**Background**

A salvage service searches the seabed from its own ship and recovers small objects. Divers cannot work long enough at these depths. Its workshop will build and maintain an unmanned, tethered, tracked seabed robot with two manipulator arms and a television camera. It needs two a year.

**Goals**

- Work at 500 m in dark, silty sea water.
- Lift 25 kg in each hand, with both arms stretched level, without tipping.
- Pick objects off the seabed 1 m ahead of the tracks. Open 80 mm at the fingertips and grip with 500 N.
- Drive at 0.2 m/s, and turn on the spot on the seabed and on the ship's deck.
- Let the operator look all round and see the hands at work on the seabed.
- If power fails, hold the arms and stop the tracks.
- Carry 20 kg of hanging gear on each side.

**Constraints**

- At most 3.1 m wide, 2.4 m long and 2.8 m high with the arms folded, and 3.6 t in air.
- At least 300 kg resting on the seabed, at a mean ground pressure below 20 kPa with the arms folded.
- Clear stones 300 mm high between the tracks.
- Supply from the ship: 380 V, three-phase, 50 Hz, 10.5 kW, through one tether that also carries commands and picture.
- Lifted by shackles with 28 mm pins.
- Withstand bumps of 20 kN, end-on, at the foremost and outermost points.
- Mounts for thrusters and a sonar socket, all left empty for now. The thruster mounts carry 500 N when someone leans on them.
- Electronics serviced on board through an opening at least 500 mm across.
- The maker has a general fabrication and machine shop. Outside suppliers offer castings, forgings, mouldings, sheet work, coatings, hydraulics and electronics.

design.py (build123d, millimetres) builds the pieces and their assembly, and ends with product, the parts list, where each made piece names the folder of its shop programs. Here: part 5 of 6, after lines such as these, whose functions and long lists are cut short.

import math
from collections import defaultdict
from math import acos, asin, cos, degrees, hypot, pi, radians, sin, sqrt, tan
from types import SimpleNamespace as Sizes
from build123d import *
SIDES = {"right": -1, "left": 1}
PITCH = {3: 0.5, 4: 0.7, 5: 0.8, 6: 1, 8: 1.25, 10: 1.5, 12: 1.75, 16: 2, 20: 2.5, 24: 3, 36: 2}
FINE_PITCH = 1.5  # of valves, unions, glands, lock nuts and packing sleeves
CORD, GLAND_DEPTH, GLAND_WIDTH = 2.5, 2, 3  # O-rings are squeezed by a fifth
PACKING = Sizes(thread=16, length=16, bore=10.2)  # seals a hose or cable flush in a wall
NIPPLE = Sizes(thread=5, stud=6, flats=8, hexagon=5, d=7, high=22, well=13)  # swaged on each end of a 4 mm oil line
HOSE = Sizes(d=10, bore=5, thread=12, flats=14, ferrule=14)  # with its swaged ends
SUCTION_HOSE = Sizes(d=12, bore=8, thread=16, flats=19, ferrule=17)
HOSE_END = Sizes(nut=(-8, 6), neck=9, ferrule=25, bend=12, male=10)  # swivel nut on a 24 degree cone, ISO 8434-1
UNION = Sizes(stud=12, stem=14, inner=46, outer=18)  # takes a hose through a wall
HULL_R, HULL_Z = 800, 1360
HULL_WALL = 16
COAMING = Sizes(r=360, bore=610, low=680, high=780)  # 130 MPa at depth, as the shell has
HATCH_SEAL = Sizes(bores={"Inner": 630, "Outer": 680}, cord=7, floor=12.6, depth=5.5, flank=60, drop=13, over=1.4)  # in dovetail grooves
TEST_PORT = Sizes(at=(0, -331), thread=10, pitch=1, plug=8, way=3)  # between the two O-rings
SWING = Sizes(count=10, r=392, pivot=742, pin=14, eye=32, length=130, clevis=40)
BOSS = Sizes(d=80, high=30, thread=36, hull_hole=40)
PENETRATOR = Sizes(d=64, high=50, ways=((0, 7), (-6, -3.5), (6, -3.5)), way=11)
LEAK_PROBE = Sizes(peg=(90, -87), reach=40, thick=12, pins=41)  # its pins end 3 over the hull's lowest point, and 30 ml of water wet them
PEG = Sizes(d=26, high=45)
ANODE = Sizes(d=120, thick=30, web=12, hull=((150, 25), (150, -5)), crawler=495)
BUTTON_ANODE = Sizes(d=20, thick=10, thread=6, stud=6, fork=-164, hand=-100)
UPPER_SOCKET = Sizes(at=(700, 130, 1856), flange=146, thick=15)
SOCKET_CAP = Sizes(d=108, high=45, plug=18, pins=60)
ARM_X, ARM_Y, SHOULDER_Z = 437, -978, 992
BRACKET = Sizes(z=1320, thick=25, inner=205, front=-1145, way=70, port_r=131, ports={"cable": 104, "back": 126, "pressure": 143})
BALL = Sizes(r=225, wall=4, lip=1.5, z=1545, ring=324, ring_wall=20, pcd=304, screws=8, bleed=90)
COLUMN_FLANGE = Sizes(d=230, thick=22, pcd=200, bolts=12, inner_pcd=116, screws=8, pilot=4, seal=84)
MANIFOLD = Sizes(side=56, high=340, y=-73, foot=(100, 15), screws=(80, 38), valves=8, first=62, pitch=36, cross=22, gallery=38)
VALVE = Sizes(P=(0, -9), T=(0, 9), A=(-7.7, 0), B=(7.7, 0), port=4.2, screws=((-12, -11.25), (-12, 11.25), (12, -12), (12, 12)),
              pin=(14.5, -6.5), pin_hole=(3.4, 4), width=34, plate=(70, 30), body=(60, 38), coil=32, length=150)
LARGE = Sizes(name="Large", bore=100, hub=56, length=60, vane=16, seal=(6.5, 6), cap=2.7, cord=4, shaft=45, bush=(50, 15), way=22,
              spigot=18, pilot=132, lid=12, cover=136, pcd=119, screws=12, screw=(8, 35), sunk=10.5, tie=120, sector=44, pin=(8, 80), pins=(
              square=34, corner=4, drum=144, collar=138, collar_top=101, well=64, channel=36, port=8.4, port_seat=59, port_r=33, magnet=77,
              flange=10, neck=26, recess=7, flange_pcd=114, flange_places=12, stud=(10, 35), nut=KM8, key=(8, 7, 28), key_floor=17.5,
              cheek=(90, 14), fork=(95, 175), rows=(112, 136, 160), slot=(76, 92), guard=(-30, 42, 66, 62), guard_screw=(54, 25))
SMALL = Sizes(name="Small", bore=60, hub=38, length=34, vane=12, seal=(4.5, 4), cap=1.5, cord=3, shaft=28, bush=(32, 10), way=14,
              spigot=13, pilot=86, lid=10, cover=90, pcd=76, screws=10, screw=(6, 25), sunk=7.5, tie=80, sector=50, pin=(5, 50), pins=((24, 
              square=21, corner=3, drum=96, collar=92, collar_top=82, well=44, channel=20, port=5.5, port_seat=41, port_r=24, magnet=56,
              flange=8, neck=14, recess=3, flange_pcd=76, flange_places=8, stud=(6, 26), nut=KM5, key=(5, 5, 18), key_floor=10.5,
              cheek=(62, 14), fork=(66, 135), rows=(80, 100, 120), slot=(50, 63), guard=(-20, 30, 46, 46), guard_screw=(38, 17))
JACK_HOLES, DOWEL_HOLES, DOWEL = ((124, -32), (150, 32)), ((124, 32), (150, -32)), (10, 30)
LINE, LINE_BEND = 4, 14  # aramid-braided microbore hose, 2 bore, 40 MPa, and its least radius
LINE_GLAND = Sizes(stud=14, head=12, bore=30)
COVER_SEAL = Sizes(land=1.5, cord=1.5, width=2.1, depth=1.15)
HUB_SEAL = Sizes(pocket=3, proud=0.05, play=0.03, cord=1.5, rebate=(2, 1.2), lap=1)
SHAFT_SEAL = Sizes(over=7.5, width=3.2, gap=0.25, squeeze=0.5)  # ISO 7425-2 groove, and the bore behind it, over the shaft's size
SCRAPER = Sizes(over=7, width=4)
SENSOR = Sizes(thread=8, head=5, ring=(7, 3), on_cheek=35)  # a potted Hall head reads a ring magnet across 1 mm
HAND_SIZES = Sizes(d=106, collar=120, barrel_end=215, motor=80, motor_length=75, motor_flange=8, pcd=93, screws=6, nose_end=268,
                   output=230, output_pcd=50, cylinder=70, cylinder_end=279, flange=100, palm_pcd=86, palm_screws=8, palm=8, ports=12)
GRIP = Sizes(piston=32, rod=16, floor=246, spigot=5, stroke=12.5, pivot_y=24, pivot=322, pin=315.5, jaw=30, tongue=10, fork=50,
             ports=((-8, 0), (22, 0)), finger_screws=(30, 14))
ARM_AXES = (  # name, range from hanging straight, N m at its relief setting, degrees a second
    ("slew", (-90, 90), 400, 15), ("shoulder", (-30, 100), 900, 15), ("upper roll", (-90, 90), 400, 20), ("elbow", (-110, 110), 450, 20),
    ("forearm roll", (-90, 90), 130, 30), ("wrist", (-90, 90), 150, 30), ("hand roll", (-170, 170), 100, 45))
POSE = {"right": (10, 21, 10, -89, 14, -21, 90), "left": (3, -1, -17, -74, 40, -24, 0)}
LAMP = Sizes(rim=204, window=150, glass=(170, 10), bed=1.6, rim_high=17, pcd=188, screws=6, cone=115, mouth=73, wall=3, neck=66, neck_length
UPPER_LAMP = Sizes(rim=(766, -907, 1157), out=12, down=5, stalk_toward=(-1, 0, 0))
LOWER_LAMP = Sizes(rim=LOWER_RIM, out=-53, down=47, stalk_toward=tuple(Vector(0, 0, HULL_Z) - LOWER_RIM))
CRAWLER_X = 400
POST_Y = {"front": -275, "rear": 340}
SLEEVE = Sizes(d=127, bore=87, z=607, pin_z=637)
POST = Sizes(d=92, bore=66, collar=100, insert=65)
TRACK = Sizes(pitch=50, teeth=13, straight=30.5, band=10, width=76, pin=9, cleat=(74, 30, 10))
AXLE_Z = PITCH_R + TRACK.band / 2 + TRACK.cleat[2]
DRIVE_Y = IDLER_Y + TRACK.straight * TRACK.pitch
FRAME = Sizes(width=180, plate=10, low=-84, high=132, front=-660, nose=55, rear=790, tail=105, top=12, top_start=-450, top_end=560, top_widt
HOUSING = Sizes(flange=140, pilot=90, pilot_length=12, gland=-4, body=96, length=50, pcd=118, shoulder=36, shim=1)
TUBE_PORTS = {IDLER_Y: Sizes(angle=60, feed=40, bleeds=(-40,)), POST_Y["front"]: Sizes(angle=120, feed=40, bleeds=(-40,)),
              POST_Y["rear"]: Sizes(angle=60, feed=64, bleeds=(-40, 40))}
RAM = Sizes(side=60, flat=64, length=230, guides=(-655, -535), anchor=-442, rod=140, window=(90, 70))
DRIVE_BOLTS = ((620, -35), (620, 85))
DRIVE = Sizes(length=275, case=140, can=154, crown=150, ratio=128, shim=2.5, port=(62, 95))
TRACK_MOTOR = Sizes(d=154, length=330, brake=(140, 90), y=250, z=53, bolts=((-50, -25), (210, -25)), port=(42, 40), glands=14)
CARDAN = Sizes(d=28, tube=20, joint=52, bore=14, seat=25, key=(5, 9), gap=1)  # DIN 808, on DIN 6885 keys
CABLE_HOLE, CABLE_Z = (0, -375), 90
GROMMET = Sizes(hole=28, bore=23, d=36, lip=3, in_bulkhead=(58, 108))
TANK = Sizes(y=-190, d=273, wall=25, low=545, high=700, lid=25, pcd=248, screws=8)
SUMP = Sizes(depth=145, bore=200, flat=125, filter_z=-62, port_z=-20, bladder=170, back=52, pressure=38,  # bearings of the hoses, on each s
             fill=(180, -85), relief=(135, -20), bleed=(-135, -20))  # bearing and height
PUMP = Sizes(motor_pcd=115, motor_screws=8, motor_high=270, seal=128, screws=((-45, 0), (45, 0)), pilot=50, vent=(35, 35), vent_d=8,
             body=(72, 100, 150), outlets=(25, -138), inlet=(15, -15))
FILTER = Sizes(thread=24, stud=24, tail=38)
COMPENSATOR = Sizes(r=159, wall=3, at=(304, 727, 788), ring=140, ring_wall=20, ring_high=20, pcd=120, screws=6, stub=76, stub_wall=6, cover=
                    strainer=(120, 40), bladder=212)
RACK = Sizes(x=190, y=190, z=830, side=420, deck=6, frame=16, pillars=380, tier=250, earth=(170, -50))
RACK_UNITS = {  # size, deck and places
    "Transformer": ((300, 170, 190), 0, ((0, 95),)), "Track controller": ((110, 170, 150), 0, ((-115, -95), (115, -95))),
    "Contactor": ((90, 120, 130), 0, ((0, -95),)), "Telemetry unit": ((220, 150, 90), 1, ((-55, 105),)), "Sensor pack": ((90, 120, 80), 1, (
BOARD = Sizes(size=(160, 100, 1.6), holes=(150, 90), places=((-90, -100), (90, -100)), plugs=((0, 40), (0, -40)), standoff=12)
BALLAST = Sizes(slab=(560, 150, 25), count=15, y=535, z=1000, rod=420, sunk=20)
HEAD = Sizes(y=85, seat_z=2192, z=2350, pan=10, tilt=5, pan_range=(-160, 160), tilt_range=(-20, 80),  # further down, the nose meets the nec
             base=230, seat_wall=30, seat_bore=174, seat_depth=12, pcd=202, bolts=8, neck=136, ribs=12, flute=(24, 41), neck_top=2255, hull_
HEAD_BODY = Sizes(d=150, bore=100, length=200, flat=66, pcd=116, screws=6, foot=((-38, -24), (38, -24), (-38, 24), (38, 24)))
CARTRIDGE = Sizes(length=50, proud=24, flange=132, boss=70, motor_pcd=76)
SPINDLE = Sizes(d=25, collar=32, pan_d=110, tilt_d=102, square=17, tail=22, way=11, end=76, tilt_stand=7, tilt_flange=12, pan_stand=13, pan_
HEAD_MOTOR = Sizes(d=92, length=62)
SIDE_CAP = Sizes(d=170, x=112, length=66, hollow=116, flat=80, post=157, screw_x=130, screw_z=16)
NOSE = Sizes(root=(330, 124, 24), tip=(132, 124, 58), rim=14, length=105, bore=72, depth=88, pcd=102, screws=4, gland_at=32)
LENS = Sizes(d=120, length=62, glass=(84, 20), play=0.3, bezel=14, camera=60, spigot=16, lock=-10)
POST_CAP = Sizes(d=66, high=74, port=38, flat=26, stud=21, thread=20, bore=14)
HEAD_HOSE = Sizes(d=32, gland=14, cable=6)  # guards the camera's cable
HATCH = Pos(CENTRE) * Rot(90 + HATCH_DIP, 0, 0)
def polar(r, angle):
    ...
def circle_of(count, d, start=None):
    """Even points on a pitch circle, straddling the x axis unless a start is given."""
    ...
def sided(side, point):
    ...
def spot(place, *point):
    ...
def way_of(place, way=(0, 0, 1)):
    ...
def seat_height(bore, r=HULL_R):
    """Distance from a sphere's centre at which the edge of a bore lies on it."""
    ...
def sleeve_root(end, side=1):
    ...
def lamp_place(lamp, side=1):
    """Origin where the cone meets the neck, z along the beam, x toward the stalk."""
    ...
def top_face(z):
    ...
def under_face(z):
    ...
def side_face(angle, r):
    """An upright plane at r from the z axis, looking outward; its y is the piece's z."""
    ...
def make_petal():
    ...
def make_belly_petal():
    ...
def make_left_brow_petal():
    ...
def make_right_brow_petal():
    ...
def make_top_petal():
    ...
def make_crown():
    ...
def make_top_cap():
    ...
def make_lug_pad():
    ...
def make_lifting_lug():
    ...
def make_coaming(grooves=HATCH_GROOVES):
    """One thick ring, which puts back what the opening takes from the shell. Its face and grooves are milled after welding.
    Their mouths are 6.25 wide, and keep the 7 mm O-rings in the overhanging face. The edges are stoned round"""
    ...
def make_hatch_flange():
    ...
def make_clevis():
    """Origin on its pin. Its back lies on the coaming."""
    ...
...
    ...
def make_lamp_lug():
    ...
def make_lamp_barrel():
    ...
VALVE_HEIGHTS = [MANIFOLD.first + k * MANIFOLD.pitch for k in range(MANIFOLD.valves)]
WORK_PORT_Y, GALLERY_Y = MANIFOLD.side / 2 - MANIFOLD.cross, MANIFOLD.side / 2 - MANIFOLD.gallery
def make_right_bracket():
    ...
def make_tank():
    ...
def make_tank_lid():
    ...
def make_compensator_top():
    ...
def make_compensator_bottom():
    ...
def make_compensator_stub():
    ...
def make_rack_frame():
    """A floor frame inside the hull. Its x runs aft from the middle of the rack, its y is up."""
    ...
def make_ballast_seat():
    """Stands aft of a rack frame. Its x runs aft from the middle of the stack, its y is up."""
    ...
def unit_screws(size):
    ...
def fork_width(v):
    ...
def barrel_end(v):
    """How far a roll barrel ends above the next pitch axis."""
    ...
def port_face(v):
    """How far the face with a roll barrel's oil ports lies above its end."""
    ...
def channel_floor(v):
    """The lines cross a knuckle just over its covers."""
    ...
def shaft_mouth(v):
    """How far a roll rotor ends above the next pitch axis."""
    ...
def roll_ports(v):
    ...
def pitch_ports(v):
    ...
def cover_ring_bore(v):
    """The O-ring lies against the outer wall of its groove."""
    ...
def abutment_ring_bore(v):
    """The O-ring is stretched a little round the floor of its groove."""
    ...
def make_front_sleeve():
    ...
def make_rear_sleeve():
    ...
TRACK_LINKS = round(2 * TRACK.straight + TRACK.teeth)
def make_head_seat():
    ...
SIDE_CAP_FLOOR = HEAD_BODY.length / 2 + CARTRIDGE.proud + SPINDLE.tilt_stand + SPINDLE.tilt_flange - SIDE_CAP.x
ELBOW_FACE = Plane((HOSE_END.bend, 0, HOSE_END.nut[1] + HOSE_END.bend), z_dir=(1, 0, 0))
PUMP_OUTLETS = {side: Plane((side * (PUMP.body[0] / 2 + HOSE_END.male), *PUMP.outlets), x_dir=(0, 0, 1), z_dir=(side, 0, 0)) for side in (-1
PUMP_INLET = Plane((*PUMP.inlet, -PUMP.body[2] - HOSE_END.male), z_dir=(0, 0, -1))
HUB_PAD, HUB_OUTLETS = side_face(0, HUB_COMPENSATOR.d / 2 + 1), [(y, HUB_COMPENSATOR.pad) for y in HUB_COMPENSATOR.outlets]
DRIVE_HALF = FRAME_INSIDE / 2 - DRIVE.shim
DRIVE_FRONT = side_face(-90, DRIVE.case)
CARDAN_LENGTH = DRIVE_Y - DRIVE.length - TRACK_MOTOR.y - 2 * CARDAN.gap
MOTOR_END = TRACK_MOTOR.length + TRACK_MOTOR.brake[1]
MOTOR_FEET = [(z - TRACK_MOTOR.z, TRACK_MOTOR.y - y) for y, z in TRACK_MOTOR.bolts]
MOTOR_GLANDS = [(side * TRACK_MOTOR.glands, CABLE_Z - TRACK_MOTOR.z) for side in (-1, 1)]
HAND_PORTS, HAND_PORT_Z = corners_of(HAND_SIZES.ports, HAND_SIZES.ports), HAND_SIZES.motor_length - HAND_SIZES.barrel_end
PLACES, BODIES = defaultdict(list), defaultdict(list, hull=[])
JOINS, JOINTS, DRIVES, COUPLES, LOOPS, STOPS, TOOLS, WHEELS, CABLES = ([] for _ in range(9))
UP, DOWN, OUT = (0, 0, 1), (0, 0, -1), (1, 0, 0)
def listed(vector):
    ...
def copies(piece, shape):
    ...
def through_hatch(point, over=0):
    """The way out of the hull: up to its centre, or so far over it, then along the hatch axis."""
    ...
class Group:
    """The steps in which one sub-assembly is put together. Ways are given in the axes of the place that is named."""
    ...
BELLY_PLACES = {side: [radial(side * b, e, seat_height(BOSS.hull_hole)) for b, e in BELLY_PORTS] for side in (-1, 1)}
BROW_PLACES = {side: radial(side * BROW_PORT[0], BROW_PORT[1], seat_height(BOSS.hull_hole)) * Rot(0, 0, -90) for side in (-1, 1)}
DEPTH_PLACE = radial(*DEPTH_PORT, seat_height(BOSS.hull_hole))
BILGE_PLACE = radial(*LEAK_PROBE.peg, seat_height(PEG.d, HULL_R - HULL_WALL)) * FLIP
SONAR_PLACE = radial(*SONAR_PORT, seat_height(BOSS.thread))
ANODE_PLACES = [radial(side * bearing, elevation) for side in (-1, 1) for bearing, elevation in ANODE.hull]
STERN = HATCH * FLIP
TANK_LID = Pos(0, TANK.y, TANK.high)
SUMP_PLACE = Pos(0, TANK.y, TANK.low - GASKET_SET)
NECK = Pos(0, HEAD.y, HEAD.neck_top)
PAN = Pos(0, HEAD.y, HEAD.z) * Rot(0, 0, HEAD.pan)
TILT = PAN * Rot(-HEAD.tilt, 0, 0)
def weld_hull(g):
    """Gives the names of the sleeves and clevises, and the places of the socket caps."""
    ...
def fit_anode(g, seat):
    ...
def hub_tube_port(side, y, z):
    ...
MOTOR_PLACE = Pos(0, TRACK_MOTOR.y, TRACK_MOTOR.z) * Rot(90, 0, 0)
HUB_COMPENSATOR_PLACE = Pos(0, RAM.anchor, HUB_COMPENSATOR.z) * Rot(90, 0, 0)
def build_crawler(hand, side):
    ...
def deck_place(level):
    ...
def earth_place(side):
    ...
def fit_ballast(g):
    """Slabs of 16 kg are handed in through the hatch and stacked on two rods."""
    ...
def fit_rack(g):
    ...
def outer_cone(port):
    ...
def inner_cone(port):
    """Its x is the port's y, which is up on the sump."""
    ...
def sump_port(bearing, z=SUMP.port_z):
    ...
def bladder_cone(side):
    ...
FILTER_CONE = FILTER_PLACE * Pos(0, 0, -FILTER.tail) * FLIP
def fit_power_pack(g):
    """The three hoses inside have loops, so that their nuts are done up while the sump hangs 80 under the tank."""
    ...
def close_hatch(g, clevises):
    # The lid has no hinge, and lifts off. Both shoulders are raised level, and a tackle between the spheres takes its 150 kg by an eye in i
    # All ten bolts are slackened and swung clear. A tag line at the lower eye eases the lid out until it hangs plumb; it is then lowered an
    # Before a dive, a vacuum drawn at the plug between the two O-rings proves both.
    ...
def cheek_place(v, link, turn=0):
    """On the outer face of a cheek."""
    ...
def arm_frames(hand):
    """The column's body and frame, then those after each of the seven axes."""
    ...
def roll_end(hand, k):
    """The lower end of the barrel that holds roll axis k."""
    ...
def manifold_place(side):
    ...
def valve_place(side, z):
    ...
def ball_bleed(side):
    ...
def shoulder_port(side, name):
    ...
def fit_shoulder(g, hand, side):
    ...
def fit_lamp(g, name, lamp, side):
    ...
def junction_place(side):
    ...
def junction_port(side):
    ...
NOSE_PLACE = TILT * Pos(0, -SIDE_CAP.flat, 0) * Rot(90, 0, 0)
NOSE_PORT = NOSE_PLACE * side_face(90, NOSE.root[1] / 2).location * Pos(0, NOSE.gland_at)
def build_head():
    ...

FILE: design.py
def build_robot():
    g = Group("robot")
    sleeves, clevises, sockets = weld_hull(g)
    for place in sockets:
        g.put("Socket cap", place, travel=100)
    for place in (*BELLY_PLACES[-1], *BELLY_PLACES[1], *BROW_PLACES.values()):
        g.put("Penetrator", place * Pos(0, 0, BOSS.high), travel=100)
    g.put("Tether socket", STERN * Pos(0, 0, seat_height(BOSS.hull_hole) + BOSS.high))
    g.put("Sonar socket", SONAR_PLACE * Pos(0, 0, BOSS.high))
    g.put("Depth transducer", DEPTH_PLACE * Pos(0, 0, BOSS.high), travel=100)
    for piece, z in (("Leak probe", PEG.high), ("Bolt M12x30", PEG.high + LEAK_PROBE.thick)):
        g.put(piece, BILGE_PLACE * Pos(0, 0, z), how={"path": [listed(way_of(BILGE_PLACE) * 40), *through_hatch(spot(BILGE_PLACE, 0, 0, z + 40))["path"]]})
    for place in ANODE_PLACES:  # the pegs' ends are kept bare of paint
        fit_anode(g, place * Pos(0, 0, PEG.high))
    fit_ballast(g)
    fit_rack(g)
    fit_power_pack(g)
    g.add(build_head(), NECK)
    for x, y in circle_of(HEAD.bolts, HEAD.pcd):
        g.put("Bolt M10x25", Pos(x, HEAD.y + y, HEAD.seat_z + 14), how={"path": [[0, 0, 30], [3 * x, 3 * y, 0]]})
    close_hatch(g, clevises)
    for hand, side in SIDES.items():
        g.add(build_crawler(hand, side), Pos(), DOWN, 400)
        for end in POST_Y:
            root = sleeve_root(end, side)
            across = root.place * Pos(0, 0, root.length - SLEEVE.pin_z + SLEEVE.z) * Rot(90 * side * (1 if end == "rear" else -1), 0, 0)
            g.put("Post pin", across * Pos(0, 0, -60), travel=140, press=sleeves[end, side])  # both mouths of the hole are then peened over it
        fit_lamp(g, f"{hand} upper lamp", UPPER_LAMP, side)
        fit_lamp(g, f"{hand} lower lamp", LOWER_LAMP, side)
    for hand, side in SIDES.items():
        fit_shoulder(g, hand, side)
    return g.steps


# ---------------------------------------------------------------- Hoses and cables

CREAM, GREY, RED, BLACK = "#e6dcc0 paint", "#505457 paint", "#8e1c1e paint", "#1e2023 paint"
RUBBER, EARTH = "black rubber", "#8fae2a plastic"


def via(place, point, way, body="hull"):
    return [body, listed(spot(place, *point)), listed(way_of(place, way).normalized())]


def cable(d, finish, *points):
    CABLES.append({"d": d, "finish": finish, "through": list(points)})


def line_slot(target, side, k):
    """Where a line lies in the hollow shaft of roll axis k: over its port if it ends in the knuckle below, else on the side that it leaves by."""
    r = (SMALL if k == 4 else LARGE).way / 2 - LINE / 2 - 0.2
    if target == k + 1:
        return 0, side * r
    if target == len(VALVE_HEIGHTS):
        return 0, 0
    if target == 0:
        return polar(r + LINE, side * 30)
    angle = {6: 30, 7: -30}.get(target, 0) if k == 4 else {2: 58, 3: -58, 4: 29, 5: -29}.get(target, 0)
    x, y = polar(r / 2 if target == 7 and k < 4 else r, angle)
    return side * x, y


def into_nipple(port, body="hull"):
    """The straight end of a line, which its ferrule grips."""
    return [via(port, (0, 0, z), DOWN, body) for z in (NIPPLE.high + 1, NIPPLE.high - 1)]


def arm_line(hand, target, side, lane, high=7):
    """One line from the top of the column to the actuator of axis number target: down the hollow roll shafts, and under a pivot block at each pitch axis."""
    bodies, frames = arm_frames(hand)
    points = [via(frames[0], (*line_slot(target, side, 0), BRACKET.z + COLUMN_FLANGE.pilot - SHOULDER_Z + z), DOWN) for z in (LINE_GLAND.head + 3, -LINE_GLAND.stud)]
    for k, v in ((0, LARGE), (2, LARGE), (4, SMALL)):
        end, floor, slot = roll_end(hand, k), port_face(v), line_slot(target, side, k)
        if target == k:
            return [*points, *into_nipple(end * Pos(*roll_ports(v)[side > 0], floor), bodies[k])]
        drum, link, level = frames[k + 1], frames[k + 2], channel_floor(v) + high - LINE
        low = shaft_mouth(v) + 3 if target == k + 1 else level + LINE_BEND
        points += [via(drum, (*slot, z), DOWN, bodies[k + 1]) for z in (barrel_end(v) + floor + 4, low)]
        if target == k + 1:
            return [*points, *into_nipple(drum * Pos(*pitch_ports(v)[side > 0], v.port_seat), bodies[k + 1])]
        x, y = side * (fork_width(v) / 2 + v.cheek[1] + high), lane * (LINE + 0.4)
        points += [via(drum, (slot[0] + side * LINE_BEND, y, level), (side, 0, 0), bodies[k + 1]),
                   via(drum, (x - side * LINE_BEND, y, level), (side, 0, 0), bodies[k + 1]),
                   via(drum, (x, y, level - LINE_BEND), DOWN, bodies[k + 1]), via(drum, (x, y, v.hub * 0.6), DOWN, bodies[k + 1]),
                   via(link, (x, y, -v.hub * 0.6), DOWN, bodies[k + 2]), via(link, (x, y, 8 - v.slot[0]), DOWN, bodies[k + 2]),
                   via(link, (side * fork_width(v) / 2, y, -sum(v.slot) / 2), (-side, 0, 0), bodies[k + 2]),
                   via(link, (side * 20, y, -sum(v.slot) / 2), (-side, 0, 0), bodies[k + 2]),
                   via(link, (side * 5, y, -v.fork[0] - 12), DOWN, bodies[k + 2])]
    port = frames[6] * Pos(side * abs(lane) * HAND_SIZES.ports, lane * HAND_SIZES.ports, HAND_PORT_Z)
    return [*points, *(into_nipple(port, bodies[6]) if lane else [via(port, (0, 0, 0), DOWN, bodies[6])])]


def lay_arm_lines(hand, arm_side):
    """Two oil lines to each actuator, and the cable of the angle sensors. The grip is fed through the rotary union of the hand roll.
    Each line is screwed to its actuator on the bench and threaded upward; its upper end is swaged on above the gland."""
    lanes = (0, 0, 2.5, -2.5, 1.5, -1.5, 0.5, -0.5)
    tower, half, bend = manifold_place(arm_side), MANIFOLD.side / 2, 5 * LINE
    for target, z in enumerate(VALVE_HEIGHTS):
        for side in (-1, 1):
            x = side * (half + NIPPLE.high + 1 + bend + target * (LINE + 0.4))
            port = [via(tower, (side * (half + out), WORK_PORT_Y, z), (side, 0, 0)) for out in (NIPPLE.high - 1, NIPPLE.high + 1)]
            drop = [via(tower, (x, WORK_PORT_Y, high - bend), DOWN) for high in sorted({z, MANIFOLD.first}, reverse=True)]
            cable(LINE, CREAM, *port, *drop, via(tower, (x / 2, 42, 18), (-x, 60, 0)), *arm_line(hand, target, side, lanes[target]))
    bodies, frames = arm_frames(hand)
    cable(LINE, CREAM, *(via(tower, (0, 162, z), DOWN) for z in (190, 60)), via(tower, (0, 115, 26), (0, -1, 0)), *arm_line(hand, len(VALVE_HEIGHTS), 1, 0, 11.5))
    for k, v in ((0, LARGE), (2, LARGE), (4, SMALL)):  # each sensor's lead is spliced into that cable
        head, mouth = v.collar_top - SENSOR.head, shaft_mouth(v)
        cable(2.5, CREAM, *(via(frames[k + 1], at, way, bodies[k + 1]) for at, way in (
            ((-v.magnet / 2, 0, head), DOWN), ((-v.magnet / 4, 0, mouth - 8), OUT), ((0, 0, mouth + 2), UP))))
        cheek_top = cheek_place(v, frames[k + 2])
        x, y = polar(v.magnet / 2, SENSOR.on_cheek)
        cable(2.5, CREAM, via(cheek_top, (x, y - 5, SENSOR.head / 2), (0, -1, 0), bodies[k + 2]), via(cheek_top, (v.slot[0] - 8, 0, 11.5), OUT, bodies[k + 2]))


def terminal(unit, k, x, way=-1):
    """A point on the terminal strip of a rack unit, and the way that leads off it, fore (-1) or aft."""
    size, level, places = RACK_UNITS[unit]
    return via(deck_place(level) * Pos(*places[k], RACK.deck + size[2] + 8), (x, 10 * way, 0), (0, way, 0.15))


def backward(point):
    return [point[0], point[1], [-c for c in point[2]]]


def free(point, way, side=1):
    return via(Pos(), tuple(sided(side, point)), tuple(sided(side, way)))


def through_penetrator(place, k):
    return [via(place, (*PENETRATOR.ways[k], z), UP) for z in (-HULL_WALL - 15, BOSS.high + PENETRATOR.high + 3)]


def board_plug(k, x, y):
    return via(deck_place(1) * Pos(*BOARD.places[k], RACK.deck + BOARD.standoff + BOARD.size[2]), (x, y, 0), UP)


def up_to_telemetry(d, start, x, terminal_x):
    """From the power deck through the slot of the control deck."""
    cable(d, RUBBER, start, *(via(deck_place(1), (x, 0, z), UP) for z in (-5, 75)), backward(terminal("Telemetry unit", 0, terminal_x)))


def over_hull(angle, r, way):
    """A point of a hose that lies on the hull at r from the hatch axis, and its way there: outward, and round the hatch."""
    lean = degrees(asin(r / (HULL_R + 5.5)))
    return via(HATCH * Rot(0, 0, angle) * Rot(0, lean, 0), (0, 0, HULL_R + 5.5), (*way, 0))


def lay_hull_cables():
    tether = [via(STERN, (x, 0, HULL_R + 4), DOWN) for x in (-8, 8)]
    cable(14, RUBBER, tether[0], via(STERN, (-8, 0, HULL_R - 60), DOWN), free((0, 190, 1220), DOWN), free((0, 190, 1060), DOWN), backward(terminal("Contactor", 0, 0, 1)))
    cable(8, RUBBER, tether[1], via(STERN, (8, 0, HULL_R - 60), DOWN), backward(terminal("Telemetry unit", 0, 0, 1)))
    lugs = {side: via(earth_place(side), (30, 0, 4.5), OUT) for side in (-1, 1)}
    cable(6, EARTH, lugs[1], free((170, 430, 840), UP), free((120, 430, 1400), UP), via(STERN, (0, 12, HULL_R - 60), UP), via(STERN, (0, 12, HULL_R + 4), UP))
    cable(6, EARTH, lugs[-1], free((-170, 430, 840), UP), free((-90, 430, 980), UP), backward(terminal("Transformer", 0, -70, 1)))
    cable(8, RUBBER, terminal("Contactor", 0, 22, 1), free((40, 186, 1020), UP), backward(terminal("Transformer", 0, 40)))
    cable(10, RUBBER, terminal("Contactor", 0, 0), via(TANK_LID, (0, 120, TANK.lid + 225), (0, -1, 0)))
    for x in (-30, -18):  # plus and return of the 24 V
        up_to_telemetry(9, terminal("Transformer", 0, x), x, x + 20)
    up_to_telemetry(6, terminal("Contactor", 0, -22, 1), 16, 16)
    for k, side in enumerate((-1, 1)):  # speed, direction and enable, and back the speed, current and faults
        up_to_telemetry(6, terminal("Track controller", k, -25 * side, 1), 46 * side, 23 + 45 * side)
    cable(5, RUBBER, terminal("Sensor pack", 0, 0, 1), free((65, 370, 1200), (-1, 0, 0)), backward(terminal("Telemetry unit", 0, 65, 1)))
    for start, lane in ((via(DEPTH_PLACE, (0, 0, BOSS.high - 60), DOWN), 5), (via(BILGE_PLACE, (LEAK_PROBE.reach, 0, PEG.high + LEAK_PROBE.thick), UP), -5)):
        cable(5, RUBBER, start, free((RACK.x, 240 + lane, 740), OUT), *(free((RACK.x + 45, 240 + lane, z), UP) for z in (800, 1150)),
              free((RACK.x - 10, 240 + lane, 1200), (-1, 0, 0)), backward(terminal("Sensor pack", 0, 10 + lane)))
    bend, camera_back = 3 * HEAD_HOSE.cable, NOSE.length - LENS.camera
    hose = [via(junction_port(-1), (0, 0, HEAD_HOSE.gland), UP, "camera"), via(TILT, (-35, -62, 152), (1, -1, 0), "camera"), via(NOSE_PORT, (0, 0, HEAD_HOSE.gland), DOWN, "camera")]
    cable(HEAD_HOSE.d, CREAM, *hose)
    cable(HEAD_HOSE.cable, RUBBER, terminal("Telemetry unit", 0, 30), via(NECK, (0, 0, -250), UP), via(PAN, (0, 0, -HEAD_BODY.bore / 2 + 5), UP, "head"),
          via(PAN, (-45, 0, 0), (-1, 0, 0), "head"), via(TILT, (-SIDE_CAP.x - SIDE_CAP_FLOOR + 4, 0, 0), (-1, 0, 0), "camera"),
          *(via(TILT, (-SIDE_CAP.post, 0, z), UP, "camera") for z in (bend, SIDE_CAP.flat + POST_CAP.port - bend)),
          via(junction_place(-1), (bend - 1, 0, POST_CAP.port), OUT, "camera"), *hose, via(NOSE_PORT, (0, 0, -30), DOWN, "camera"),
          via(NOSE_PLACE, (0, 4, camera_back - bend), (0, -1, 0), "camera"), via(NOSE_PLACE, (0, 4 - bend, camera_back), UP, "camera"))
    cable(6, RUBBER, terminal("Telemetry unit", 0, 42), via(NECK, (30, 0, -CARTRIDGE.length - HEAD_MOTOR.length), UP))
    cable(4, RUBBER, via(PAN, (-12, 0, -14), UP, "head"), via(PAN, (HEAD_BODY.length / 2 + CARTRIDGE.proud - CARTRIDGE.length - HEAD_MOTOR.length, 0, 28), OUT, "head"))
    cable(4, RUBBER, via(PAN, (-12, 0, -14), UP, "head"), via(PAN, (14, 0, 0), OUT, "head"), via(TILT, (SIDE_CAP.x + SIDE_CAP_FLOOR - 2, 0, 0), OUT, "camera"),
          *(via(TILT, (SIDE_CAP.post, 0, z), UP, "camera") for z in (20, SIDE_CAP.flat + POST_CAP.port - 14)),
          via(junction_place(1), (POST_CAP.flat - 12, 0, POST_CAP.port), OUT, "camera"))


def lay_side_cables(side):
    k, brow, tracks = side > 0, BROW_PLACES[side], BELLY_PLACES[side][1]  # the other belly port is the thrusters', and is blanked
    cable(8, RUBBER, terminal("Contactor", 0, 22 * side), free((55, 35, 1010), OUT, side), backward(terminal("Track controller", k, -25 * side)))
    cable(6, RUBBER, terminal("Telemetry unit", 0, 55 * side), free((70, 190, 1200), (0, -1, 0), side), backward(board_plug(k, *BOARD.plugs[0])))
    crawler = Pos(side * CRAWLER_X, 0, AXLE_Z)
    for way, x in ((1, 6), (2, -6)):  # armature; brake, tachometer and thermal protector
        x, y = x * side, POST_Y["front"] - POST.d / 2 - 6
        cable(10, CREAM, terminal("Track controller", k, 15 * side + x), free((225, -45 + x, 965), (1, 0, -1), side), free((260, -10 + x, 860), DOWN, side), *through_penetrator(tracks, way),
              free((300, -120, 520 + x), (0, -1, 0.2), side), free((335, y - 22, 580 + x), (1, -0.4, 0), side), via(crawler, (x, y, 410), DOWN), via(crawler, (x, y, 265), DOWN),
              via(crawler, (x, CABLE_HOLE[1], FRAME.high + 25), DOWN), via(crawler, (x, CABLE_HOLE[1], FRAME.high - 12), DOWN),
              via(crawler, (x, CABLE_HOLE[1] + 30, CABLE_Z), (0, 1, 0)), via(crawler * MOTOR_PLACE, (*MOTOR_GLANDS[x > 0], MOTOR_END + 20), DOWN))
    for way, lamp, bends in ((1, UPPER_LAMP, (((570, -745, 1235), (0.5, 1, 0)), ((645, -575, 1232), (1, 0.6, -0.2)))),
                             (2, LOWER_LAMP, (((545, -745, 1180), (0.4, 0.6, -1)), ((650, -605, 1110), (1, 0.8, -0.1)), ((740, -570, 1105), OUT), ((773, -605, 1085), (0, -1, -0.8))))):
        tail = [via(lamp_place(lamp, side), (0, 0, z), UP) for z in (-LAMP.neck_length - 24, -10)]
        cable(8, GREY, terminal("Telemetry unit", 0, side * (14 + 12 * way), 1), free((270, 330, 1220 + 10 * way), (0.3, -1, 0), side),
              *through_penetrator(brow, way), *(free(*bend, side) for bend in bends), *tail)

    tower = manifold_place(side)
    hub = via(tower, (0, 170, 190), UP)  # where the valve cable's cores fan out
    cable(10, RUBBER, board_plug(k, *BOARD.plugs[1]), *through_penetrator(brow, 0), free((470, -805, 1222), (-1, -0.8, 0.1), side),
          *(via(shoulder_port(side, "cable"), (0, 0, z), DOWN) for z in (30, -BRACKET.thick - 10)), hub)
    for z in VALVE_HEIGHTS:
        cable(3, RUBBER, via(valve_place(side, z), (0, 0, 2 * VALVE.plate[1] + VALVE.body[1]), UP), backward(hub) if z > 190 else hub)


def out_of_ferrule(cone, elbow=False):
    """The straight end of a hose, from inside the ferrule of the hose end that is screwed onto a cone."""
    start = cone * (ELBOW_FACE.location if elbow else Pos(0, 0, HOSE_END.neck))
    return [via(start, (0, 0, HOSE_END.ferrule + z), UP) for z in (-2, 2)]


def into_ferrule(cone, elbow=False):
    return [backward(point) for point in out_of_ferrule(cone, elbow)[::-1]]


def lay_tank_hoses():
    """Suction, pressure and the standpipe of the sump's bleed valve"""
    loop = (((-34, 36, -61), (-0.3, 0.8, -0.4)), ((20, 85, -114), (1, -0.3, -0.15)), ((55, 30, -110), (-0.15, -1, 0.3)))
    cable(SUCTION_HOSE.d, RUBBER, *out_of_ferrule(FILTER_CONE), *(via(SUMP_PLACE, *bend) for bend in loop), *into_ferrule(TANK_LID * PUMP_INLET.location))
    for side, outlet in PUMP_OUTLETS.items():
        start, end = out_of_ferrule(TANK_LID * outlet.location, elbow=True), into_ferrule(inner_cone(sump_port(side * SUMP.pressure)), elbow=True)
        cable(HOSE.d, RUBBER, *start, *(free((*point[1][:2], TANK.high - 72), point[2]) for point in (start[0], end[0])), *end)
    bleed = sump_port(*SUMP.bleed)
    cable(6, "stainless steel", *(via(bleed, (0, 0, z), DOWN) for z in (-8, -36)), *(via(bleed, (0, y, -56), (0, 1, 0)) for y in (20, TANK.high - 3 - bleed.position.Z)))


def lay_oil_hoses(side):
    """From the sump they run outside the hull: round the coaming under the clevises, which keep them there, and up to the bracket"""
    tower = manifold_place(side)
    for name, bearing, lane, rise in (("back", SUMP.back, 5.5, (180, -332, 566)), ("pressure", SUMP.pressure, -5.5, (140, -369, 562))):
        round_hatch = [over_hull(90 - side * (90 - angle), COAMING.r + 17 + lane, (0, side)) for angle in range(-56, 41, 16)]
        cable(HOSE.d, RUBBER, *out_of_ferrule(outer_cone(sump_port(side * bearing))), free(rise, UP, side), *round_hatch,
              over_hull(90 - side * (35 + lane / 7), 430, (1, side * 0.5)), *into_ferrule(outer_cone(shoulder_port(side, name)), elbow=True))
    cable(HOSE.d, RUBBER, *out_of_ferrule(inner_cone(shoulder_port(side, "pressure"))), via(tower, (-70 * side, 146, 280), UP),
          *(via(tower, (0, y, MANIFOLD.high + 10), (0, -1, 0)) for y in (70, GALLERY_Y + 38)))
    bleed, crown = ball_bleed(side), Pos(side * ARM_X, ARM_Y, BALL.z + BALL.r - BALL.wall - 5)
    cable(6, "stainless steel", *(via(bleed, (0, 0, z), DOWN) for z in (-8, -BALL.ring_wall)), *(via(bleed, (0, y, -45), (0, 1, 0)) for y in (25, 320)),
          via(crown, (0, 0, 0), tuple(way_of(bleed, DOWN))))  # the bleed valve's standpipe draws from the crown, and lifts off with the sphere
    cable(HOSE.d, RUBBER, *out_of_ferrule(bladder_cone(side), elbow=True), *into_ferrule(outer_cone(sump_port(side * SUMP.bladder))))


def lay_hub_lines(side):
    """From a crawler's compensator to its three tubes, its motor and its gearbox"""
    crawler, aft = Pos(side * CRAWLER_X, 0, AXLE_Z), (0, 1, 0)
    idler, front, rear = (hub_tube_port(side, y, ports.feed) for y, ports in TUBE_PORTS.items())
    motor, gearbox = crawler * MOTOR_PLACE * Pos(*TRACK_MOTOR.port, MOTOR_END), crawler * Pos(0, DRIVE_Y, 0) * DRIVE_FRONT.location * Pos(*DRIVE.port)
    for at, port, lane in zip(HUB_OUTLETS, (idler, front, motor, rear, gearbox), (None, (-3, -6), (-5, 0), (6, 0), (2, 6))):
        outlet = crawler * HUB_COMPENSATOR_PLACE * HUB_PAD.location * Pos(*at)
        points = [backward(point) for point in into_nipple(outlet)[::-1]]
        way = -1 if lane else 1
        points.append(via(outlet, (0, way * LINE_BEND, NIPPLE.high + 1 + LINE_BEND), (0, way, 0)))
        if lane:
            x, z = (middle + aside for middle, aside in zip(GROMMET.in_bulkhead, lane))
            points += [via(crawler, (x, y, z), aft) for y in (RAM.anchor - GROMMET.lip, port.position.Y - (5 if port is rear else 70))]
        cable(LINE, RUBBER, *points, *into_nipple(port))


def lay_cables():
    lay_hull_cables()
    lay_tank_hoses()
    for hand, side in SIDES.items():
        lay_side_cables(side)
        lay_oil_hoses(side)
        lay_hub_lines(side)
        lay_arm_lines(hand, side)
    return CABLES


# ---------------------------------------------------------------- Materials and bought parts

STEEL, PLATE, LIGHT, STAINLESS = "mild steel S235", "structural steel S355", "aluminium 6061-T6", "stainless steel 316"
# In 316, which yields at 205 MPa, the rotors bear 145 MPa at most at their relief settings.
# The axles are turned from quenched and tempered bar, which yields at 650 MPa: one stalled chain puts 385 MPa on a drive axle's square
AXLE_STEEL = "alloy steel 42CrMo4"

MADE = (
    (PLATE, GREY, "Petal, Belly petal, Left brow petal, Right brow petal, Top petal, Crown, Coaming, Hatch flange, Clevis, Ball boss, Port boss, "
                  "Left bracket, Right bracket, Column flange, Front sleeve, Rear sleeve, Tank, Tank lid, Road wheel, Sprocket, Hub cap, Tread plate, Foot"),
    (STEEL, GREY, "Ballast seat, Ballast slab, Peg, Lashing lug, Guard pad, Front guard, Side guard, Front cone, Rear cone, Outrigger, Inner strut, Outer strut, "
                  "Hanger bar, Hanger fin, Pod tube, Pod nose, Pod spindle, Pod stay, Duct, Duct spider, Left swivel box, Right swivel box, Swivel plate, "
                  "Swivel cover, Swivel handle, Motor can, Can end, Upper socket, Socket flange, Lamp stalk, Lamp lug, Ball ring, Ball top, Ball bottom, "
                  "Compensator top, Compensator bottom, Compensator ring, Compensator cover, Compensator stub, Rack frame, Guard tip, Lamp barrel"),
    (PLATE, "#7d7b78 paint", "Hatch lid"),
    (PLATE, CREAM, "Top cap, Head seat, Front post, Rear post"),
    (PLATE, RED, "Lug pad, Lifting lug"),
    (PLATE, BLACK, "Top plate, Side plate, Ram guide, Bulkhead, Ram, Idler tube, Axle tube, Bearing housing, Towing lug"),
    (PLATE, "#2b2220 paint", "Cleat"),
    (LIGHT, CREAM, "Column, Column collar, Upper arm, Forearm, Large roll housing, Small roll housing, Hand barrel, Nose ring, Terminal box, Large cover, Small cover, "
                   "Large knuckle, Small knuckle, Small cheek, Large pivot block, Small pivot block, Line guard, "
                   "Pedestal, Trunnion housing, Head body, Side cap, Head nose, Lens barrel, Junction post"),
    (LIGHT, GREY, "Lamp neck, Lamp rim, Lamp clamp"),
    (LIGHT, BLACK, "Sump, Bezel"),
    (LIGHT, "anodised aluminium", "Manifold"),
    ("aluminium 5052-H32", GREY, "Lamp cone"),
    ("aluminium 5052-H32", "anodised aluminium", "Power deck, Control deck"),
    (STAINLESS, CREAM, "Grip cylinder, Palm, Jaw, Pan spindle"),
    (STAINLESS, "stainless steel", "Tilt spindle, Grip piston, Housing shim"),
    (STAINLESS, CREAM, "Large output flange, Small output flange, Large cheek"),
    (STAINLESS, "stainless steel", "Large pitch rotor, Small pitch rotor, Large roll rotor, Small roll rotor"),
    (AXLE_STEEL, "nickel", "Axle, Drive axle"),
    ("phosphor bronze", "bronze", "Large abutment, Small abutment"),
    ("acetal (POM)", "#e6dcc0 plastic", "Socket cap, Nose bush, Large hub seal, Small hub seal"),
    ("rubber NBR", RUBBER, "Ball gasket, Sump gasket"),
    ("PTFE", "#5b4a36 plastic", "Large vane seal, Small vane seal, Large abutment seal, Small abutment seal"),  # glass-filled
    ("FR4", "green", "Valve board"),
    ("phosphor bronze", "bronze", "Backing ring"),
    (PLATE, BLACK, "Rear axle tube"),
    (LIGHT, CREAM, "Arm strip"),
)


def thread(d, start, end, male=True, pitch=None):
    return {"male": male, "d": d, "pitch": pitch or PITCH[d], "from": list(start), "to": list(end)}


def stud(d, low, high=0, pitch=None):
    return [thread(d, (0, 0, high), (0, 0, low), True, pitch)]


def tapped_holes(d, points, low, high):
    return [thread(d, (x, y, low), (x, y, high), False) for x, y in points]


def threads_on(face, points, d, depth, male=False, pitch=None):
    return [thread(d, spot(face.location, x, y, 0), spot(face.location, x, y, -depth), male, pitch) for x, y in points]


def line_ports(face, points):
    return threads_on(face, points, NIPPLE.thread, NIPPLE.stud + 2)


def cone_thread(hose, end):
    return threads_on(end, [(0, 0)], hose.thread, HOSE_END.male, True, FINE_PITCH)


def nut_thread(hose):
    return threads_on(top_face(0), [(0, 0)], hose.thread, -HOSE_END.nut[0], pitch=FINE_PITCH)


def bought(name, grams, finish="stainless steel", material=STAINLESS, **more):
    return {"bought": name, "grams": grams, "finish": finish, "material": material, **more}


def piece_list():
    pieces = {name: {"folder": name.lower().replace(" ", "_"), "material": material, "finish": finish}
              for material, finish, names in MADE for name in names.split(", ")}
    pieces["Lamp cone"]["inside"] = "#6e4522 paint"
    pieces["Socket cap"]["threads"] = stud(BOSS.thread, -SOCKET_CAP.plug, -4)
    pieces["Compensator cover"]["threads"] = threads_on(under_face(0), [(0, 0)], HOSE.thread, COMPENSATOR.cover, pitch=FINE_PITCH)
    pieces["Junction post"]["threads"] = stud(POST_CAP.thread, -POST_CAP.stud, -4, FINE_PITCH)
    for name in ("Socket flange", "Can end"):
        pieces[name]["threads"] = tapped_holes(BOSS.thread, [(0, 0)], 0, UPPER_SOCKET.thick)
    ends = [[(*polar(SIDE_CAP.flat - depth, angle), SIDE_CAP.post - SIDE_CAP.x) for depth in (0, POST_CAP.stud + 3)] for angle in (0, 90)]
    pieces["Side cap"]["threads"] = [thread(POST_CAP.thread, *span, False, FINE_PITCH) for span in ends]

    standards = {"Screw": "ISO4762", "Bolt": "ISO4017", "Set screw": "ISO4026", "Nut": "ISO4032"}  # A4-70 stainless
    for name in PLACES:
        kind, _, size = name.rpartition(" ")
        if kind in standards:
            pieces[name] = {"bought": f"{standards[kind]} {size}", "material": STAINLESS, "finish": "stainless steel"}
        elif kind == "O-ring":
            pieces[name] = {"bought": f"ORING {size}x{CORD}", "material": "rubber NBR"}
    dowels = {"Clevis pin": (SWING.pin, SWING.clevis), "Post pin": (16, 120), "Jaw pin": (8, GRIP.fork), "Cheek dowel": DOWEL}
    pieces |= {name: {"bought": "ISO2338 {}x{}".format(*size), "material": STAINLESS} for name, size in dowels.items()}
    for name, (d, length) in {"Crosshead pin": (6, 28), "Large abutment pin": LARGE.pin, "Small abutment pin": SMALL.pin}.items():
        pieces[name] = bought(f"parallel pin ISO 8734 C1, {d} m6 x {length}, 50 HRC", round(0.006 * d * d * length), "ground steel", "hardened stainless steel 420")
    for v in (LARGE, SMALL):
        d, (outer, length), nut = v.shaft, v.bush, v.nut
        pieces |= {
            f"{v.name} bush": bought(f"PTFE-lined wrapped bush ISO 3547, {d} x {outer} x {length}", round(0.006 * (outer ** 2 - d ** 2) * length), "bronze", "phosphor bronze"),
            f"{v.name} shaft seal": bought(f"rotary PTFE seal on an nbr ring, {d} x {d + SHAFT_SEAL.over} x {SHAFT_SEAL.width}, 30 MPa", 3, RUBBER, "rubber NBR"),
            f"{v.name} scraper": bought(f"sealing ring G {d} x {d + SCRAPER.over} x {SCRAPER.width}, nbr, its lip to the sea", 4, RUBBER, "rubber NBR"),
            f"{v.name} hub O-ring": {"bought": f"ORING {v.hub - 2 * HUB_SEAL.cord:g}x{HUB_SEAL.cord}", "material": "rubber NBR"},
            f"{v.name} cover O-ring": {"bought": f"ORING {cover_ring_bore(v)}x{COVER_SEAL.cord}", "material": "rubber NBR"},
            f"{v.name} abutment ring": bought(f"nbr O-ring, {abutment_ring_bore(v)} bore, {CORD} cord, 70 Shore", 1, RUBBER, "rubber NBR"),
            f"{v.name} vane cord": bought(f"round nbr cord {v.cord} mm, 70 Shore, cut to length", 1, RUBBER, "rubber NBR"),
            f"{v.name} cover screw": {"bought": "ISO4762 M{}x{} A4-100".format(*v.screw), "material": STAINLESS, "finish": "stainless steel"},
            f"{v.name} tie screw": {"bought": f"ISO4762 M{v.screw[0]}x{v.tie} A4-100", "material": STAINLESS, "finish": "stainless steel"},
            f"{v.name} ring magnet": bought(f"two-pole ferrite ring magnet, {v.magnet} mean diameter", round(0.3 * v.magnet), "black plastic", "ferrite"),
            f"{v.name} key": bought("parallel key DIN 6885 A {} x {} x {}".format(*v.key), round(0.0075 * math.prod(v.key))),
            f"{v.name} stud": {"bought": "ROD M{}x{}".format(*v.stud), "material": STAINLESS},
            nut.name: bought(f"slotted {nut.name.replace('Lock', 'lock')}, DIN 981, M{nut.thread}x{FINE_PITCH}", round(0.006 * (nut.d ** 2 - nut.thread ** 2) * nut.thick),
                             threads=[thread(nut.thread, (0, 0, 0), (0, 0, nut.thick), False, FINE_PITCH)])}
    for name, length in {"Large roll sensor": LARGE.flange + LARGE.neck, "Small roll sensor": SMALL.flange + SMALL.neck, "Pitch sensor": LARGE.cheek[1]}.items():
        pieces[name] = bought(f"potted off-axis Hall angle sensor 5 V, analogue, 10 MPa, M8 x {length} barrel", round(3 + 0.25 * length), threads=stud(SENSOR.thread, -length))

    drive_threads = [*(thread(12, (s * DRIVE_HALF, y - DRIVE_Y, z), (s * (DRIVE_HALF - 24), y - DRIVE_Y, z), False) for s in (-1, 1) for y, z in DRIVE_BOLTS),
                     *(thread(10, (s * FRAME.width / 2, y, z), (s * (FRAME.width / 2 - 14), y, z), False) for s in (-1, 1) for y, z in circle_of(4, HOUSING.pcd))]
    fitting = stud(PACKING.thread, -12, pitch=FINE_PITCH)
    union = [*stud(PACKING.thread, -UNION.stud, pitch=FINE_PITCH), *cone_thread(HOSE, top_face(UNION.outer))]
    feet = [t for angle, side in ((0, 1), (180, -1)) for t in threads_on(side_face(angle, DRIVE_HALF), [(side * y, z) for y, z in MOTOR_FEET], 12, 24)]
    track_motor = "submersible oil-filled permanent-magnet DC motor 220 V 3 kW 3000 rpm, with spring brake, tachometer and thermal protector"
    track_drive = f"oil-filled helical, planetary and bevel gearbox {DRIVE.ratio}:1, 1250 N m, hollow shaft, two output flanges"
    head_motor = "gear motor 24 V 20 W, spur and self-locking worm 600:1, 30 N m, hollow shaft, with multi-turn potentiometer and limit switches"
    hand_roll = "helical hydraulic rotary actuator 360 degrees, 100 N m at 21 MPa, with two-way rotary union and multi-turn potentiometer"
    taper, angular = "taper roller bearing 30208, 40 x 80 x 19.75", "angular contact ball bearing 7005, 25 x 47 x 12"
    rack = {"Transformer": ("transformer and rectifier 380 V three-phase to 24 V DC 60 A, fused", 42000),
            "Track controller": ("reversing thyristor DC drive, 380 V in, 220 V 20 A out, with fuses, current limit and brake output", 4500),
            "Contactor": ("main contactor 380 V 40 A with fuses and motor starter", 2000),
            "Telemetry unit": ("telemetry unit 24 V with video amplifier, analogue inputs and outputs, lamp and contactor relays, two 2 A H-bridges and a fuse in each output", 3000),
            "Sensor pack": ("heading, tilt and temperature sensor unit 24 V, with inputs for a depth transducer and a leak probe", 1200)}
    pieces |= {name: bought(text, grams, "light grey paint", STEEL, threads=tapped_holes(8, unit_screws(RACK_UNITS[name][0]), 0, 18)) for name, (text, grams) in rack.items()}
    return pieces | {
        "Tension rod": {"bought": f"ROD M20x{RAM.rod}", "material": STAINLESS},
        "Head bearing outer ring": bought(angular, 52, "ground steel", "bearing steel 100Cr6"),
        "Head bearing inner ring": bought(angular, 26, "ground steel", "bearing steel 100Cr6"),
        "Head seal": bought("rotary pressure seal 32 x 52 x 7, 10 MPa, nbr", 16, RUBBER, "rubber NBR"),
        "Inner head seal": bought(f"rotary PTFE seal on an nbr ring, {SPINDLE.collar} x {SPINDLE.collar + SHAFT_SEAL.over} x {SHAFT_SEAL.width}, 30 MPa", 2, RUBBER, "rubber NBR"),
        "Axle seal": bought("rotary shaft seal 40 x 62 x 7, type AS, nbr", 20, RUBBER, "rubber NBR"),
        "Hub compensator": bought("subsea spring oil compensator 0.4 l, 30 kPa, with fill coupling, relief valve, five outlets and M20 stud", 1500, BLACK,
                                  threads=[*stud(20, -36), *line_ports(HUB_PAD, HUB_OUTLETS)]),
        "Drive shim": {"bought": "ISO7089 M12", "material": STAINLESS},
        "Ballast rod": {"bought": f"ROD M12x{BALLAST.rod}", "material": STAINLESS},
        **{f"{which} hatch seal": {"bought": f"ORING {bore}x{HATCH_SEAL.cord}", "material": "rubber NBR"} for which, bore in HATCH_SEAL.bores.items()},
        "Lid eye": bought("lifting eye bolt DIN 580 M16, 700 kg", 290, GREY, threads=stud(16, -27)),
        "Anode": bought(f"bolt-on zinc disc anode {ANODE.d} x {ANODE.thick}", 1900, "zinc", "zinc"),
        "Button anode": bought("zinc button anode 20 x 10 with M6 stud", 22, "zinc", "zinc", threads=stud(BUTTON_ANODE.thread, -BUTTON_ANODE.stud)),
        "Grommet": bought("nbr cable bushing, 23 bore, for a 28 hole in 12 plate", 6, RUBBER, "rubber NBR"),
        "Earth lug": bought("tinned tubular cable lug M8, 10 mm2", 12, "tin", "copper"),
        "Line nipple": bought("swaged end for 4 mm microbore hose, 40 MPa: barbed insert, ferrule, and swivelling M5 stud with its seal", 6, threads=stud(NIPPLE.thread, -NIPPLE.stud)),
        "Hose end": bought("swaged hose end DN5, 31 MPa, with M12x1.5 swivel nut and sealing cone, ISO 8434-1", 30, threads=nut_thread(HOSE)),
        "Hose elbow": bought("swaged 90 degree hose end DN5, 31 MPa, with M12x1.5 swivel nut and sealing cone, ISO 8434-1", 35, threads=nut_thread(HOSE)),
        "Suction hose end": bought("swaged hose end DN8, with M16x1.5 swivel nut and sealing cone, ISO 8434-1", 48, threads=nut_thread(SUCTION_HOSE)),
        "Bulkhead union": bought("screw-in bulkhead union M16x1.5 with its seal, M12x1.5 cones at both ends, ISO 8434-1, 31 MPa", 75,
                                 threads=[*union, *cone_thread(HOSE, under_face(-UNION.inner))]),
        "Stud union": bought("stud union M16x1.5 with its seal, M12x1.5 cone, ISO 8434-1", 35, threads=union),
        "Stem nut": bought("thin nut ISO 8675, M12x1.5", 8, threads=threads_on(under_face(0), [(0, 0)], HOSE.thread, COMPENSATOR.nut, pitch=FINE_PITCH)),
        "Line gland": bought("multi-way sealing gland M36x2 for seventeen 4 mm lines, with its seal", 150, threads=stud(BOSS.thread, -LINE_GLAND.stud)),
        "Packing sleeve": bought("flush packing gland M16x1.5 for 4 to 10 mm, 10 MPa, with sealed thread", 14, threads=stud(PACKING.thread, 0, PACKING.length, FINE_PITCH)),
        "Fill coupling": bought("self-sealing quick coupling ISO 7241 for filling and draining, M16x1.5, with seal and cap", 95, threads=fitting),
        "Tank relief valve": bought("overboard relief valve 50 kPa, M16x1.5, with its seal", 80, threads=fitting),
        "Bleed valve": bought("self-sealing bleed and test coupling M16x1.5, with seal and cap", 60, threads=fitting),
        "Gallery plug": bought("taper screw plug DIN 906 M16x1.5", 12, threads=stud(PACKING.thread, -10, pitch=FINE_PITCH)),
        "Test plug": bought("taper screw plug DIN 906 M10x1", 4, threads=stud(TEST_PORT.thread, -TEST_PORT.plug, pitch=TEST_PORT.pitch)),
        "Hose gland": bought("conduit gland M16x1.5 for 32 mm hose, which seals its 6 mm cable to 10 MPa", 85, CREAM, threads=stud(16, -10, pitch=FINE_PITCH)),
        "Strainer": bought("sea water strainer plug M36x2", 550, GREY, threads=stud(BOSS.thread, -25)),
        "Banjo union": bought("banjo hose union M16x1.5, 31 MPa, with its seals", 110, threads=fitting),
        "Taper bearing cup": bought(f"cup of {taper}", 139, "ground steel", "bearing steel 100Cr6"),
        "Taper bearing cone": bought(f"cone of {taper}", 281, "ground steel", "bearing steel 100Cr6"),
        "Key": bought("parallel key DIN 6885 A 14 x 9 x 100", 96, "steel", "steel C45"),
        "Track motor": bought(track_motor, 25000, BLACK, STEEL, threads=[*feet, *line_ports(top_face(MOTOR_END), [TRACK_MOTOR.port])]),
        "Track motor shaft": bought(track_motor, 7000),
        "Cardan shaft": bought(f"cardan shaft DIN 808 W, {CARDAN.bore} x {CARDAN.d}, {CARDAN_LENGTH:g} long, with keyways, its needle joints in oil-filled boots", 600, BLACK),
        "Track drive": bought(track_drive, 36000, BLACK, "cast iron", threads=[*drive_threads, *line_ports(DRIVE_FRONT, [DRIVE.port])]),
        "Track drive input": bought(track_drive, 400, "steel", "steel C45"),
        "Track drive output": bought(track_drive, 5000, "steel", "steel C45"),
        "Track chain": bought(f"hinged steel apron chain with extended pins, {TRACK.width} wide, {TRACK_LINKS} pitches of {TRACK.pitch}", 19000, "#3a2824 paint", PLATE),
        "Head motor": bought(head_motor, 1300, "aluminium", LIGHT),
        "Head motor output": bought(head_motor, 350, "steel", "steel C45"),
        "Hand roll actuator": bought(hand_roll, 2000, CREAM, threads=line_ports(top_face(HAND_PORT_Z), HAND_PORTS)),
        "Hand roll output": bought(hand_roll, 950, threads=tapped_holes(6, circle_of(4, HAND_SIZES.output_pcd), -HAND_SIZES.output, 13 - HAND_SIZES.output)),
        "Valve": bought("4/3 solenoid valve ISO 4401-02, 24 V 8 W, 25 MPa, A and B open to T at rest, with pressure-compensated flow regulator in P and port seals", 900, "blackened steel", STEEL),
        "Counterbalance plate": bought("double counterbalance valve, sandwich plate ISO 4401-02, seat-tight, 0.1 to 4 l/min, pilot ratio 4:1, set to 25 MPa, with port seals", 650,
                                       "blackened steel", STEEL),
        "Check plate": bought("double pilot check valve, sandwich plate ISO 4401-02, 25 MPa, with port seals", 500, "blackened steel", STEEL),
        "Relief plate": bought("double cross-port relief valve, sandwich plate ISO 4401-02, 5 to 25 MPa, with port seals", 550, "blackened steel", STEEL),
        "Pump motor": bought("canned three-phase motor 380 V 1.5 kW 1400 rpm, rotor in oil to 10 MPa", 19000, "blue paint", STEEL,
                             threads=[*tapped_holes(8, circle_of(PUMP.motor_screws, PUMP.motor_pcd), 0, 18),
                                      *threads_on(top_face(PUMP.motor_high), [PUMP.vent], PACKING.thread, 14, pitch=FINE_PITCH)]),
        "Pump": bought("pressure-compensated axial piston pump 2.5 cm3, set to 21 MPa, with 25 MPa safety valve and coupling", 3400, "blackened steel", "cast iron",
                       threads=[*cone_thread(SUCTION_HOSE, PUMP_INLET), *(t for outlet in PUMP_OUTLETS.values() for t in cone_thread(HOSE, outlet))]),
        "Filter": bought("subsea suction filter and water trap, 25 micron, M24 coaxial port with its seal, and a head that shuts while the bowl is off", 4500, BLACK,
                         threads=[*stud(FILTER.thread, -FILTER.stud), *cone_thread(SUCTION_HOSE, under_face(-FILTER.tail))]),
        "Bladder": bought("oil compensator bladder 10 l with stainless M12x1.5 stem and sealing cone", 900, RUBBER, "rubber NBR", flexible=True,
                          threads=stud(HOSE.thread, -COMPENSATOR.stem, pitch=FINE_PITCH)),
        "Swing bolt": bought(f"eye bolt DIN 444 LB M16 x {SWING.length}, long thread, {SWING.pin} eye", 200, GREY, threads=stud(16, 55, SWING.length)),
        "Penetrator": bought("three-way hull penetrator M36x2 with its seal, 10 MPa", 1100, BLACK, threads=stud(BOSS.thread, -25)),
        "Tether socket": bought("subsea bulkhead socket M36x2, 380 V 40 A, with earth, stop loop and coaxial contact", 600, GREY, threads=stud(BOSS.thread, -25)),
        "Sonar socket": bought("blanking plug M36x2 with its seal", 600, GREY, threads=stud(BOSS.thread, -25)),
        "Depth transducer": bought("through-hull pressure transducer 0 to 6 MPa, two-wire 4 to 20 mA, M36x2 with its seal, case proof to 15 MPa", 650, threads=stud(BOSS.thread, -25)),
        "Leak probe": bought("potted bilge water sensor with two stainless electrodes", 35, "black plastic", "acetal (POM)"),
        "Rack pillar": bought("hexagon standoff M8 x 250, male and female", 480, threads=[*stud(8, -20), *tapped_holes(8, [(0, 0)], RACK.tier - 20, RACK.tier)]),
        "Board standoff": bought("hexagon standoff M3 x 12, male and female", 2, "brass", "brass C360",
                                 threads=[*stud(3, -6), *tapped_holes(3, [(0, 0)], BOARD.standoff - 7.5, BOARD.standoff)]),
        "Lamp bulb": bought("underwater halogen lamp 24 V 150 W, 10 MPa, in a sealed M24 holder", 90, "#b9793a plastic", "glass", threads=stud(24, -16)),
        "Lamp glass": bought("toughened sight glass 170 x 10", 560, "clear", "glass"),
        "Glass seal": bought("L-section sight glass gasket 170, nbr", 14, RUBBER, "rubber NBR"),
        "Window": bought("toughened sight glass {} x {}, rated 5 MPa".format(*LENS.glass), 275, "clear", "glass"),
        "Gland": bought("pressure-tight cable gland M16x1.5 for 8 mm cable", 45, threads=stud(16, -10, pitch=1.5)),
        "Camera": bought("television camera 24 V 5 W with lens, 60 mm body", 450, "black plastic", LIGHT),
        "Echo sounder": bought("echo ranging transducer 24 V with potted M16x1.5 stem", 700, CREAM, LIGHT, threads=fitting),
    }


def scene(right, left, head, grip, track, seconds):
    """One move of the show. The angles of each arm count from hanging straight."""
    move = {"head pan": head[0] - HEAD.pan, "head tilt": head[1] - HEAD.tilt}
    for hand, angles in zip(SIDES, (right, left)):
        move |= {f"{hand} {axis[0]}": angle - posed for axis, angle, posed in zip(ARM_AXES, angles, POSE[hand])}
        move |= {f"{hand} grip": grip, f"{hand} track": track}
    return {"move": move, "seconds": seconds}


if __name__ == "__main__":
    order = build_robot()
    assembly = Compound(children=[
        *copies("Belly petal", make_belly_petal()),  # Belly petal
        *copies("Petal", make_petal()),  # Petal
        *copies("Left brow petal", make_left_brow_petal()),  # Left brow petal
        *copies("Right brow petal", make_right_brow_petal()),  # Right brow petal
        *copies("Top petal", make_top_petal()),  # Top petal
        *copies("Crown", make_crown()),  # Crown
        *copies("Port boss", make_port_boss()),  # Port boss
        *copies("Tank", make_tank()),  # Tank
        *copies("Tank lid", make_tank_lid()),  # Tank lid
        *copies("Rack frame", make_rack_frame()),  # Rack frame
        *copies("Ballast seat", make_ballast_seat()),  # Ballast seat
        *copies("Coaming", make_coaming()),  # Coaming
        *copies("Hatch flange", make_hatch_flange()),  # Hatch flange
        *copies("Clevis", make_clevis()),  # Clevis
        *copies("Top cap", make_top_cap()),  # Top cap
        *copies("Head seat", make_head_seat()),  # Head seat
        *copies("Lug pad", make_lug_pad()),  # Lug pad
        *copies("Lifting lug", make_lifting_lug()),  # Lifting lug
        *copies("Peg", make_peg()),  # Peg
        *copies("Front sleeve", make_front_sleeve()),  # Front sleeve
        *copies("Rear sleeve", make_rear_sleeve()),  # Rear sleeve
        *copies("Front cone", make_front_cone()),  # Front cone
        *copies("Outrigger", make_outrigger()),  # Outrigger
        *copies("Rear cone", make_rear_cone()),  # Rear cone
        *copies("Guard pad", make_guard_pad()),  # Guard pad
        *copies("Front guard", make_front_guard()),  # Front guard
        *copies("Right bracket", make_right_bracket()),  # Right bracket
        *copies("Guard tip", make_guard_tip()),  # Guard tip
        *copies("Lamp stalk", make_lamp_stalk()),  # Lamp stalk
        *copies("Lamp lug", make_lamp_lug()),  # Lamp lug
        *copies("Lamp barrel", make_lamp_barrel()),  # Lamp barrel
        *copies("Side guard", make_side_guard()),  # Side guard
        *copies("Inner strut", make_inner_strut()),  # Inner strut
        *copies("Outer strut", make_outer_strut()),  # Outer strut
        *copies("Hanger bar", make_hanger_bar()),  # Hanger bar
        *copies("Hanger fin", make_hanger_fin()),  # Hanger fin
        *copies("Right swivel box", make_right_swivel_box()),  # Right swivel box
        *copies("Swivel plate", make_swivel_plate()),  # Swivel plate
        *copies("Swivel cover", make_swivel_cover()),  # Swivel cover
        *copies("Swivel handle", make_swivel_handle()),  # Swivel handle
        *copies("Motor can", make_motor_can()),  # Motor can
        *copies("Can end", make_can_end()),  # Can end
        *copies("Pod tube", make_pod_tube()),  # Pod tube
        *copies("Pod stay", make_pod_stay()),  # Pod stay
        *copies("Pod nose", make_pod_nose()),  # Pod nose
        *copies("Pod spindle", make_pod_spindle()),  # Pod spindle
        *copies("Duct spider", make_duct_spider()),  # Duct spider
        *copies("Duct", make_duct()),  # Duct
        *copies("Upper socket", make_upper_socket()),  # Upper socket
        *copies("Socket flange", make_socket_flange()),  # Socket flange
        *copies("Lashing lug", make_lashing_lug()),  # Lashing lug
        *copies("Compensator stub", make_compensator_stub()),  # Compensator stub
        *copies("Compensator top", make_compensator_top()),  # Compensator top
        *copies("Compensator bottom", make_compensator_bottom()),  # Compensator bottom
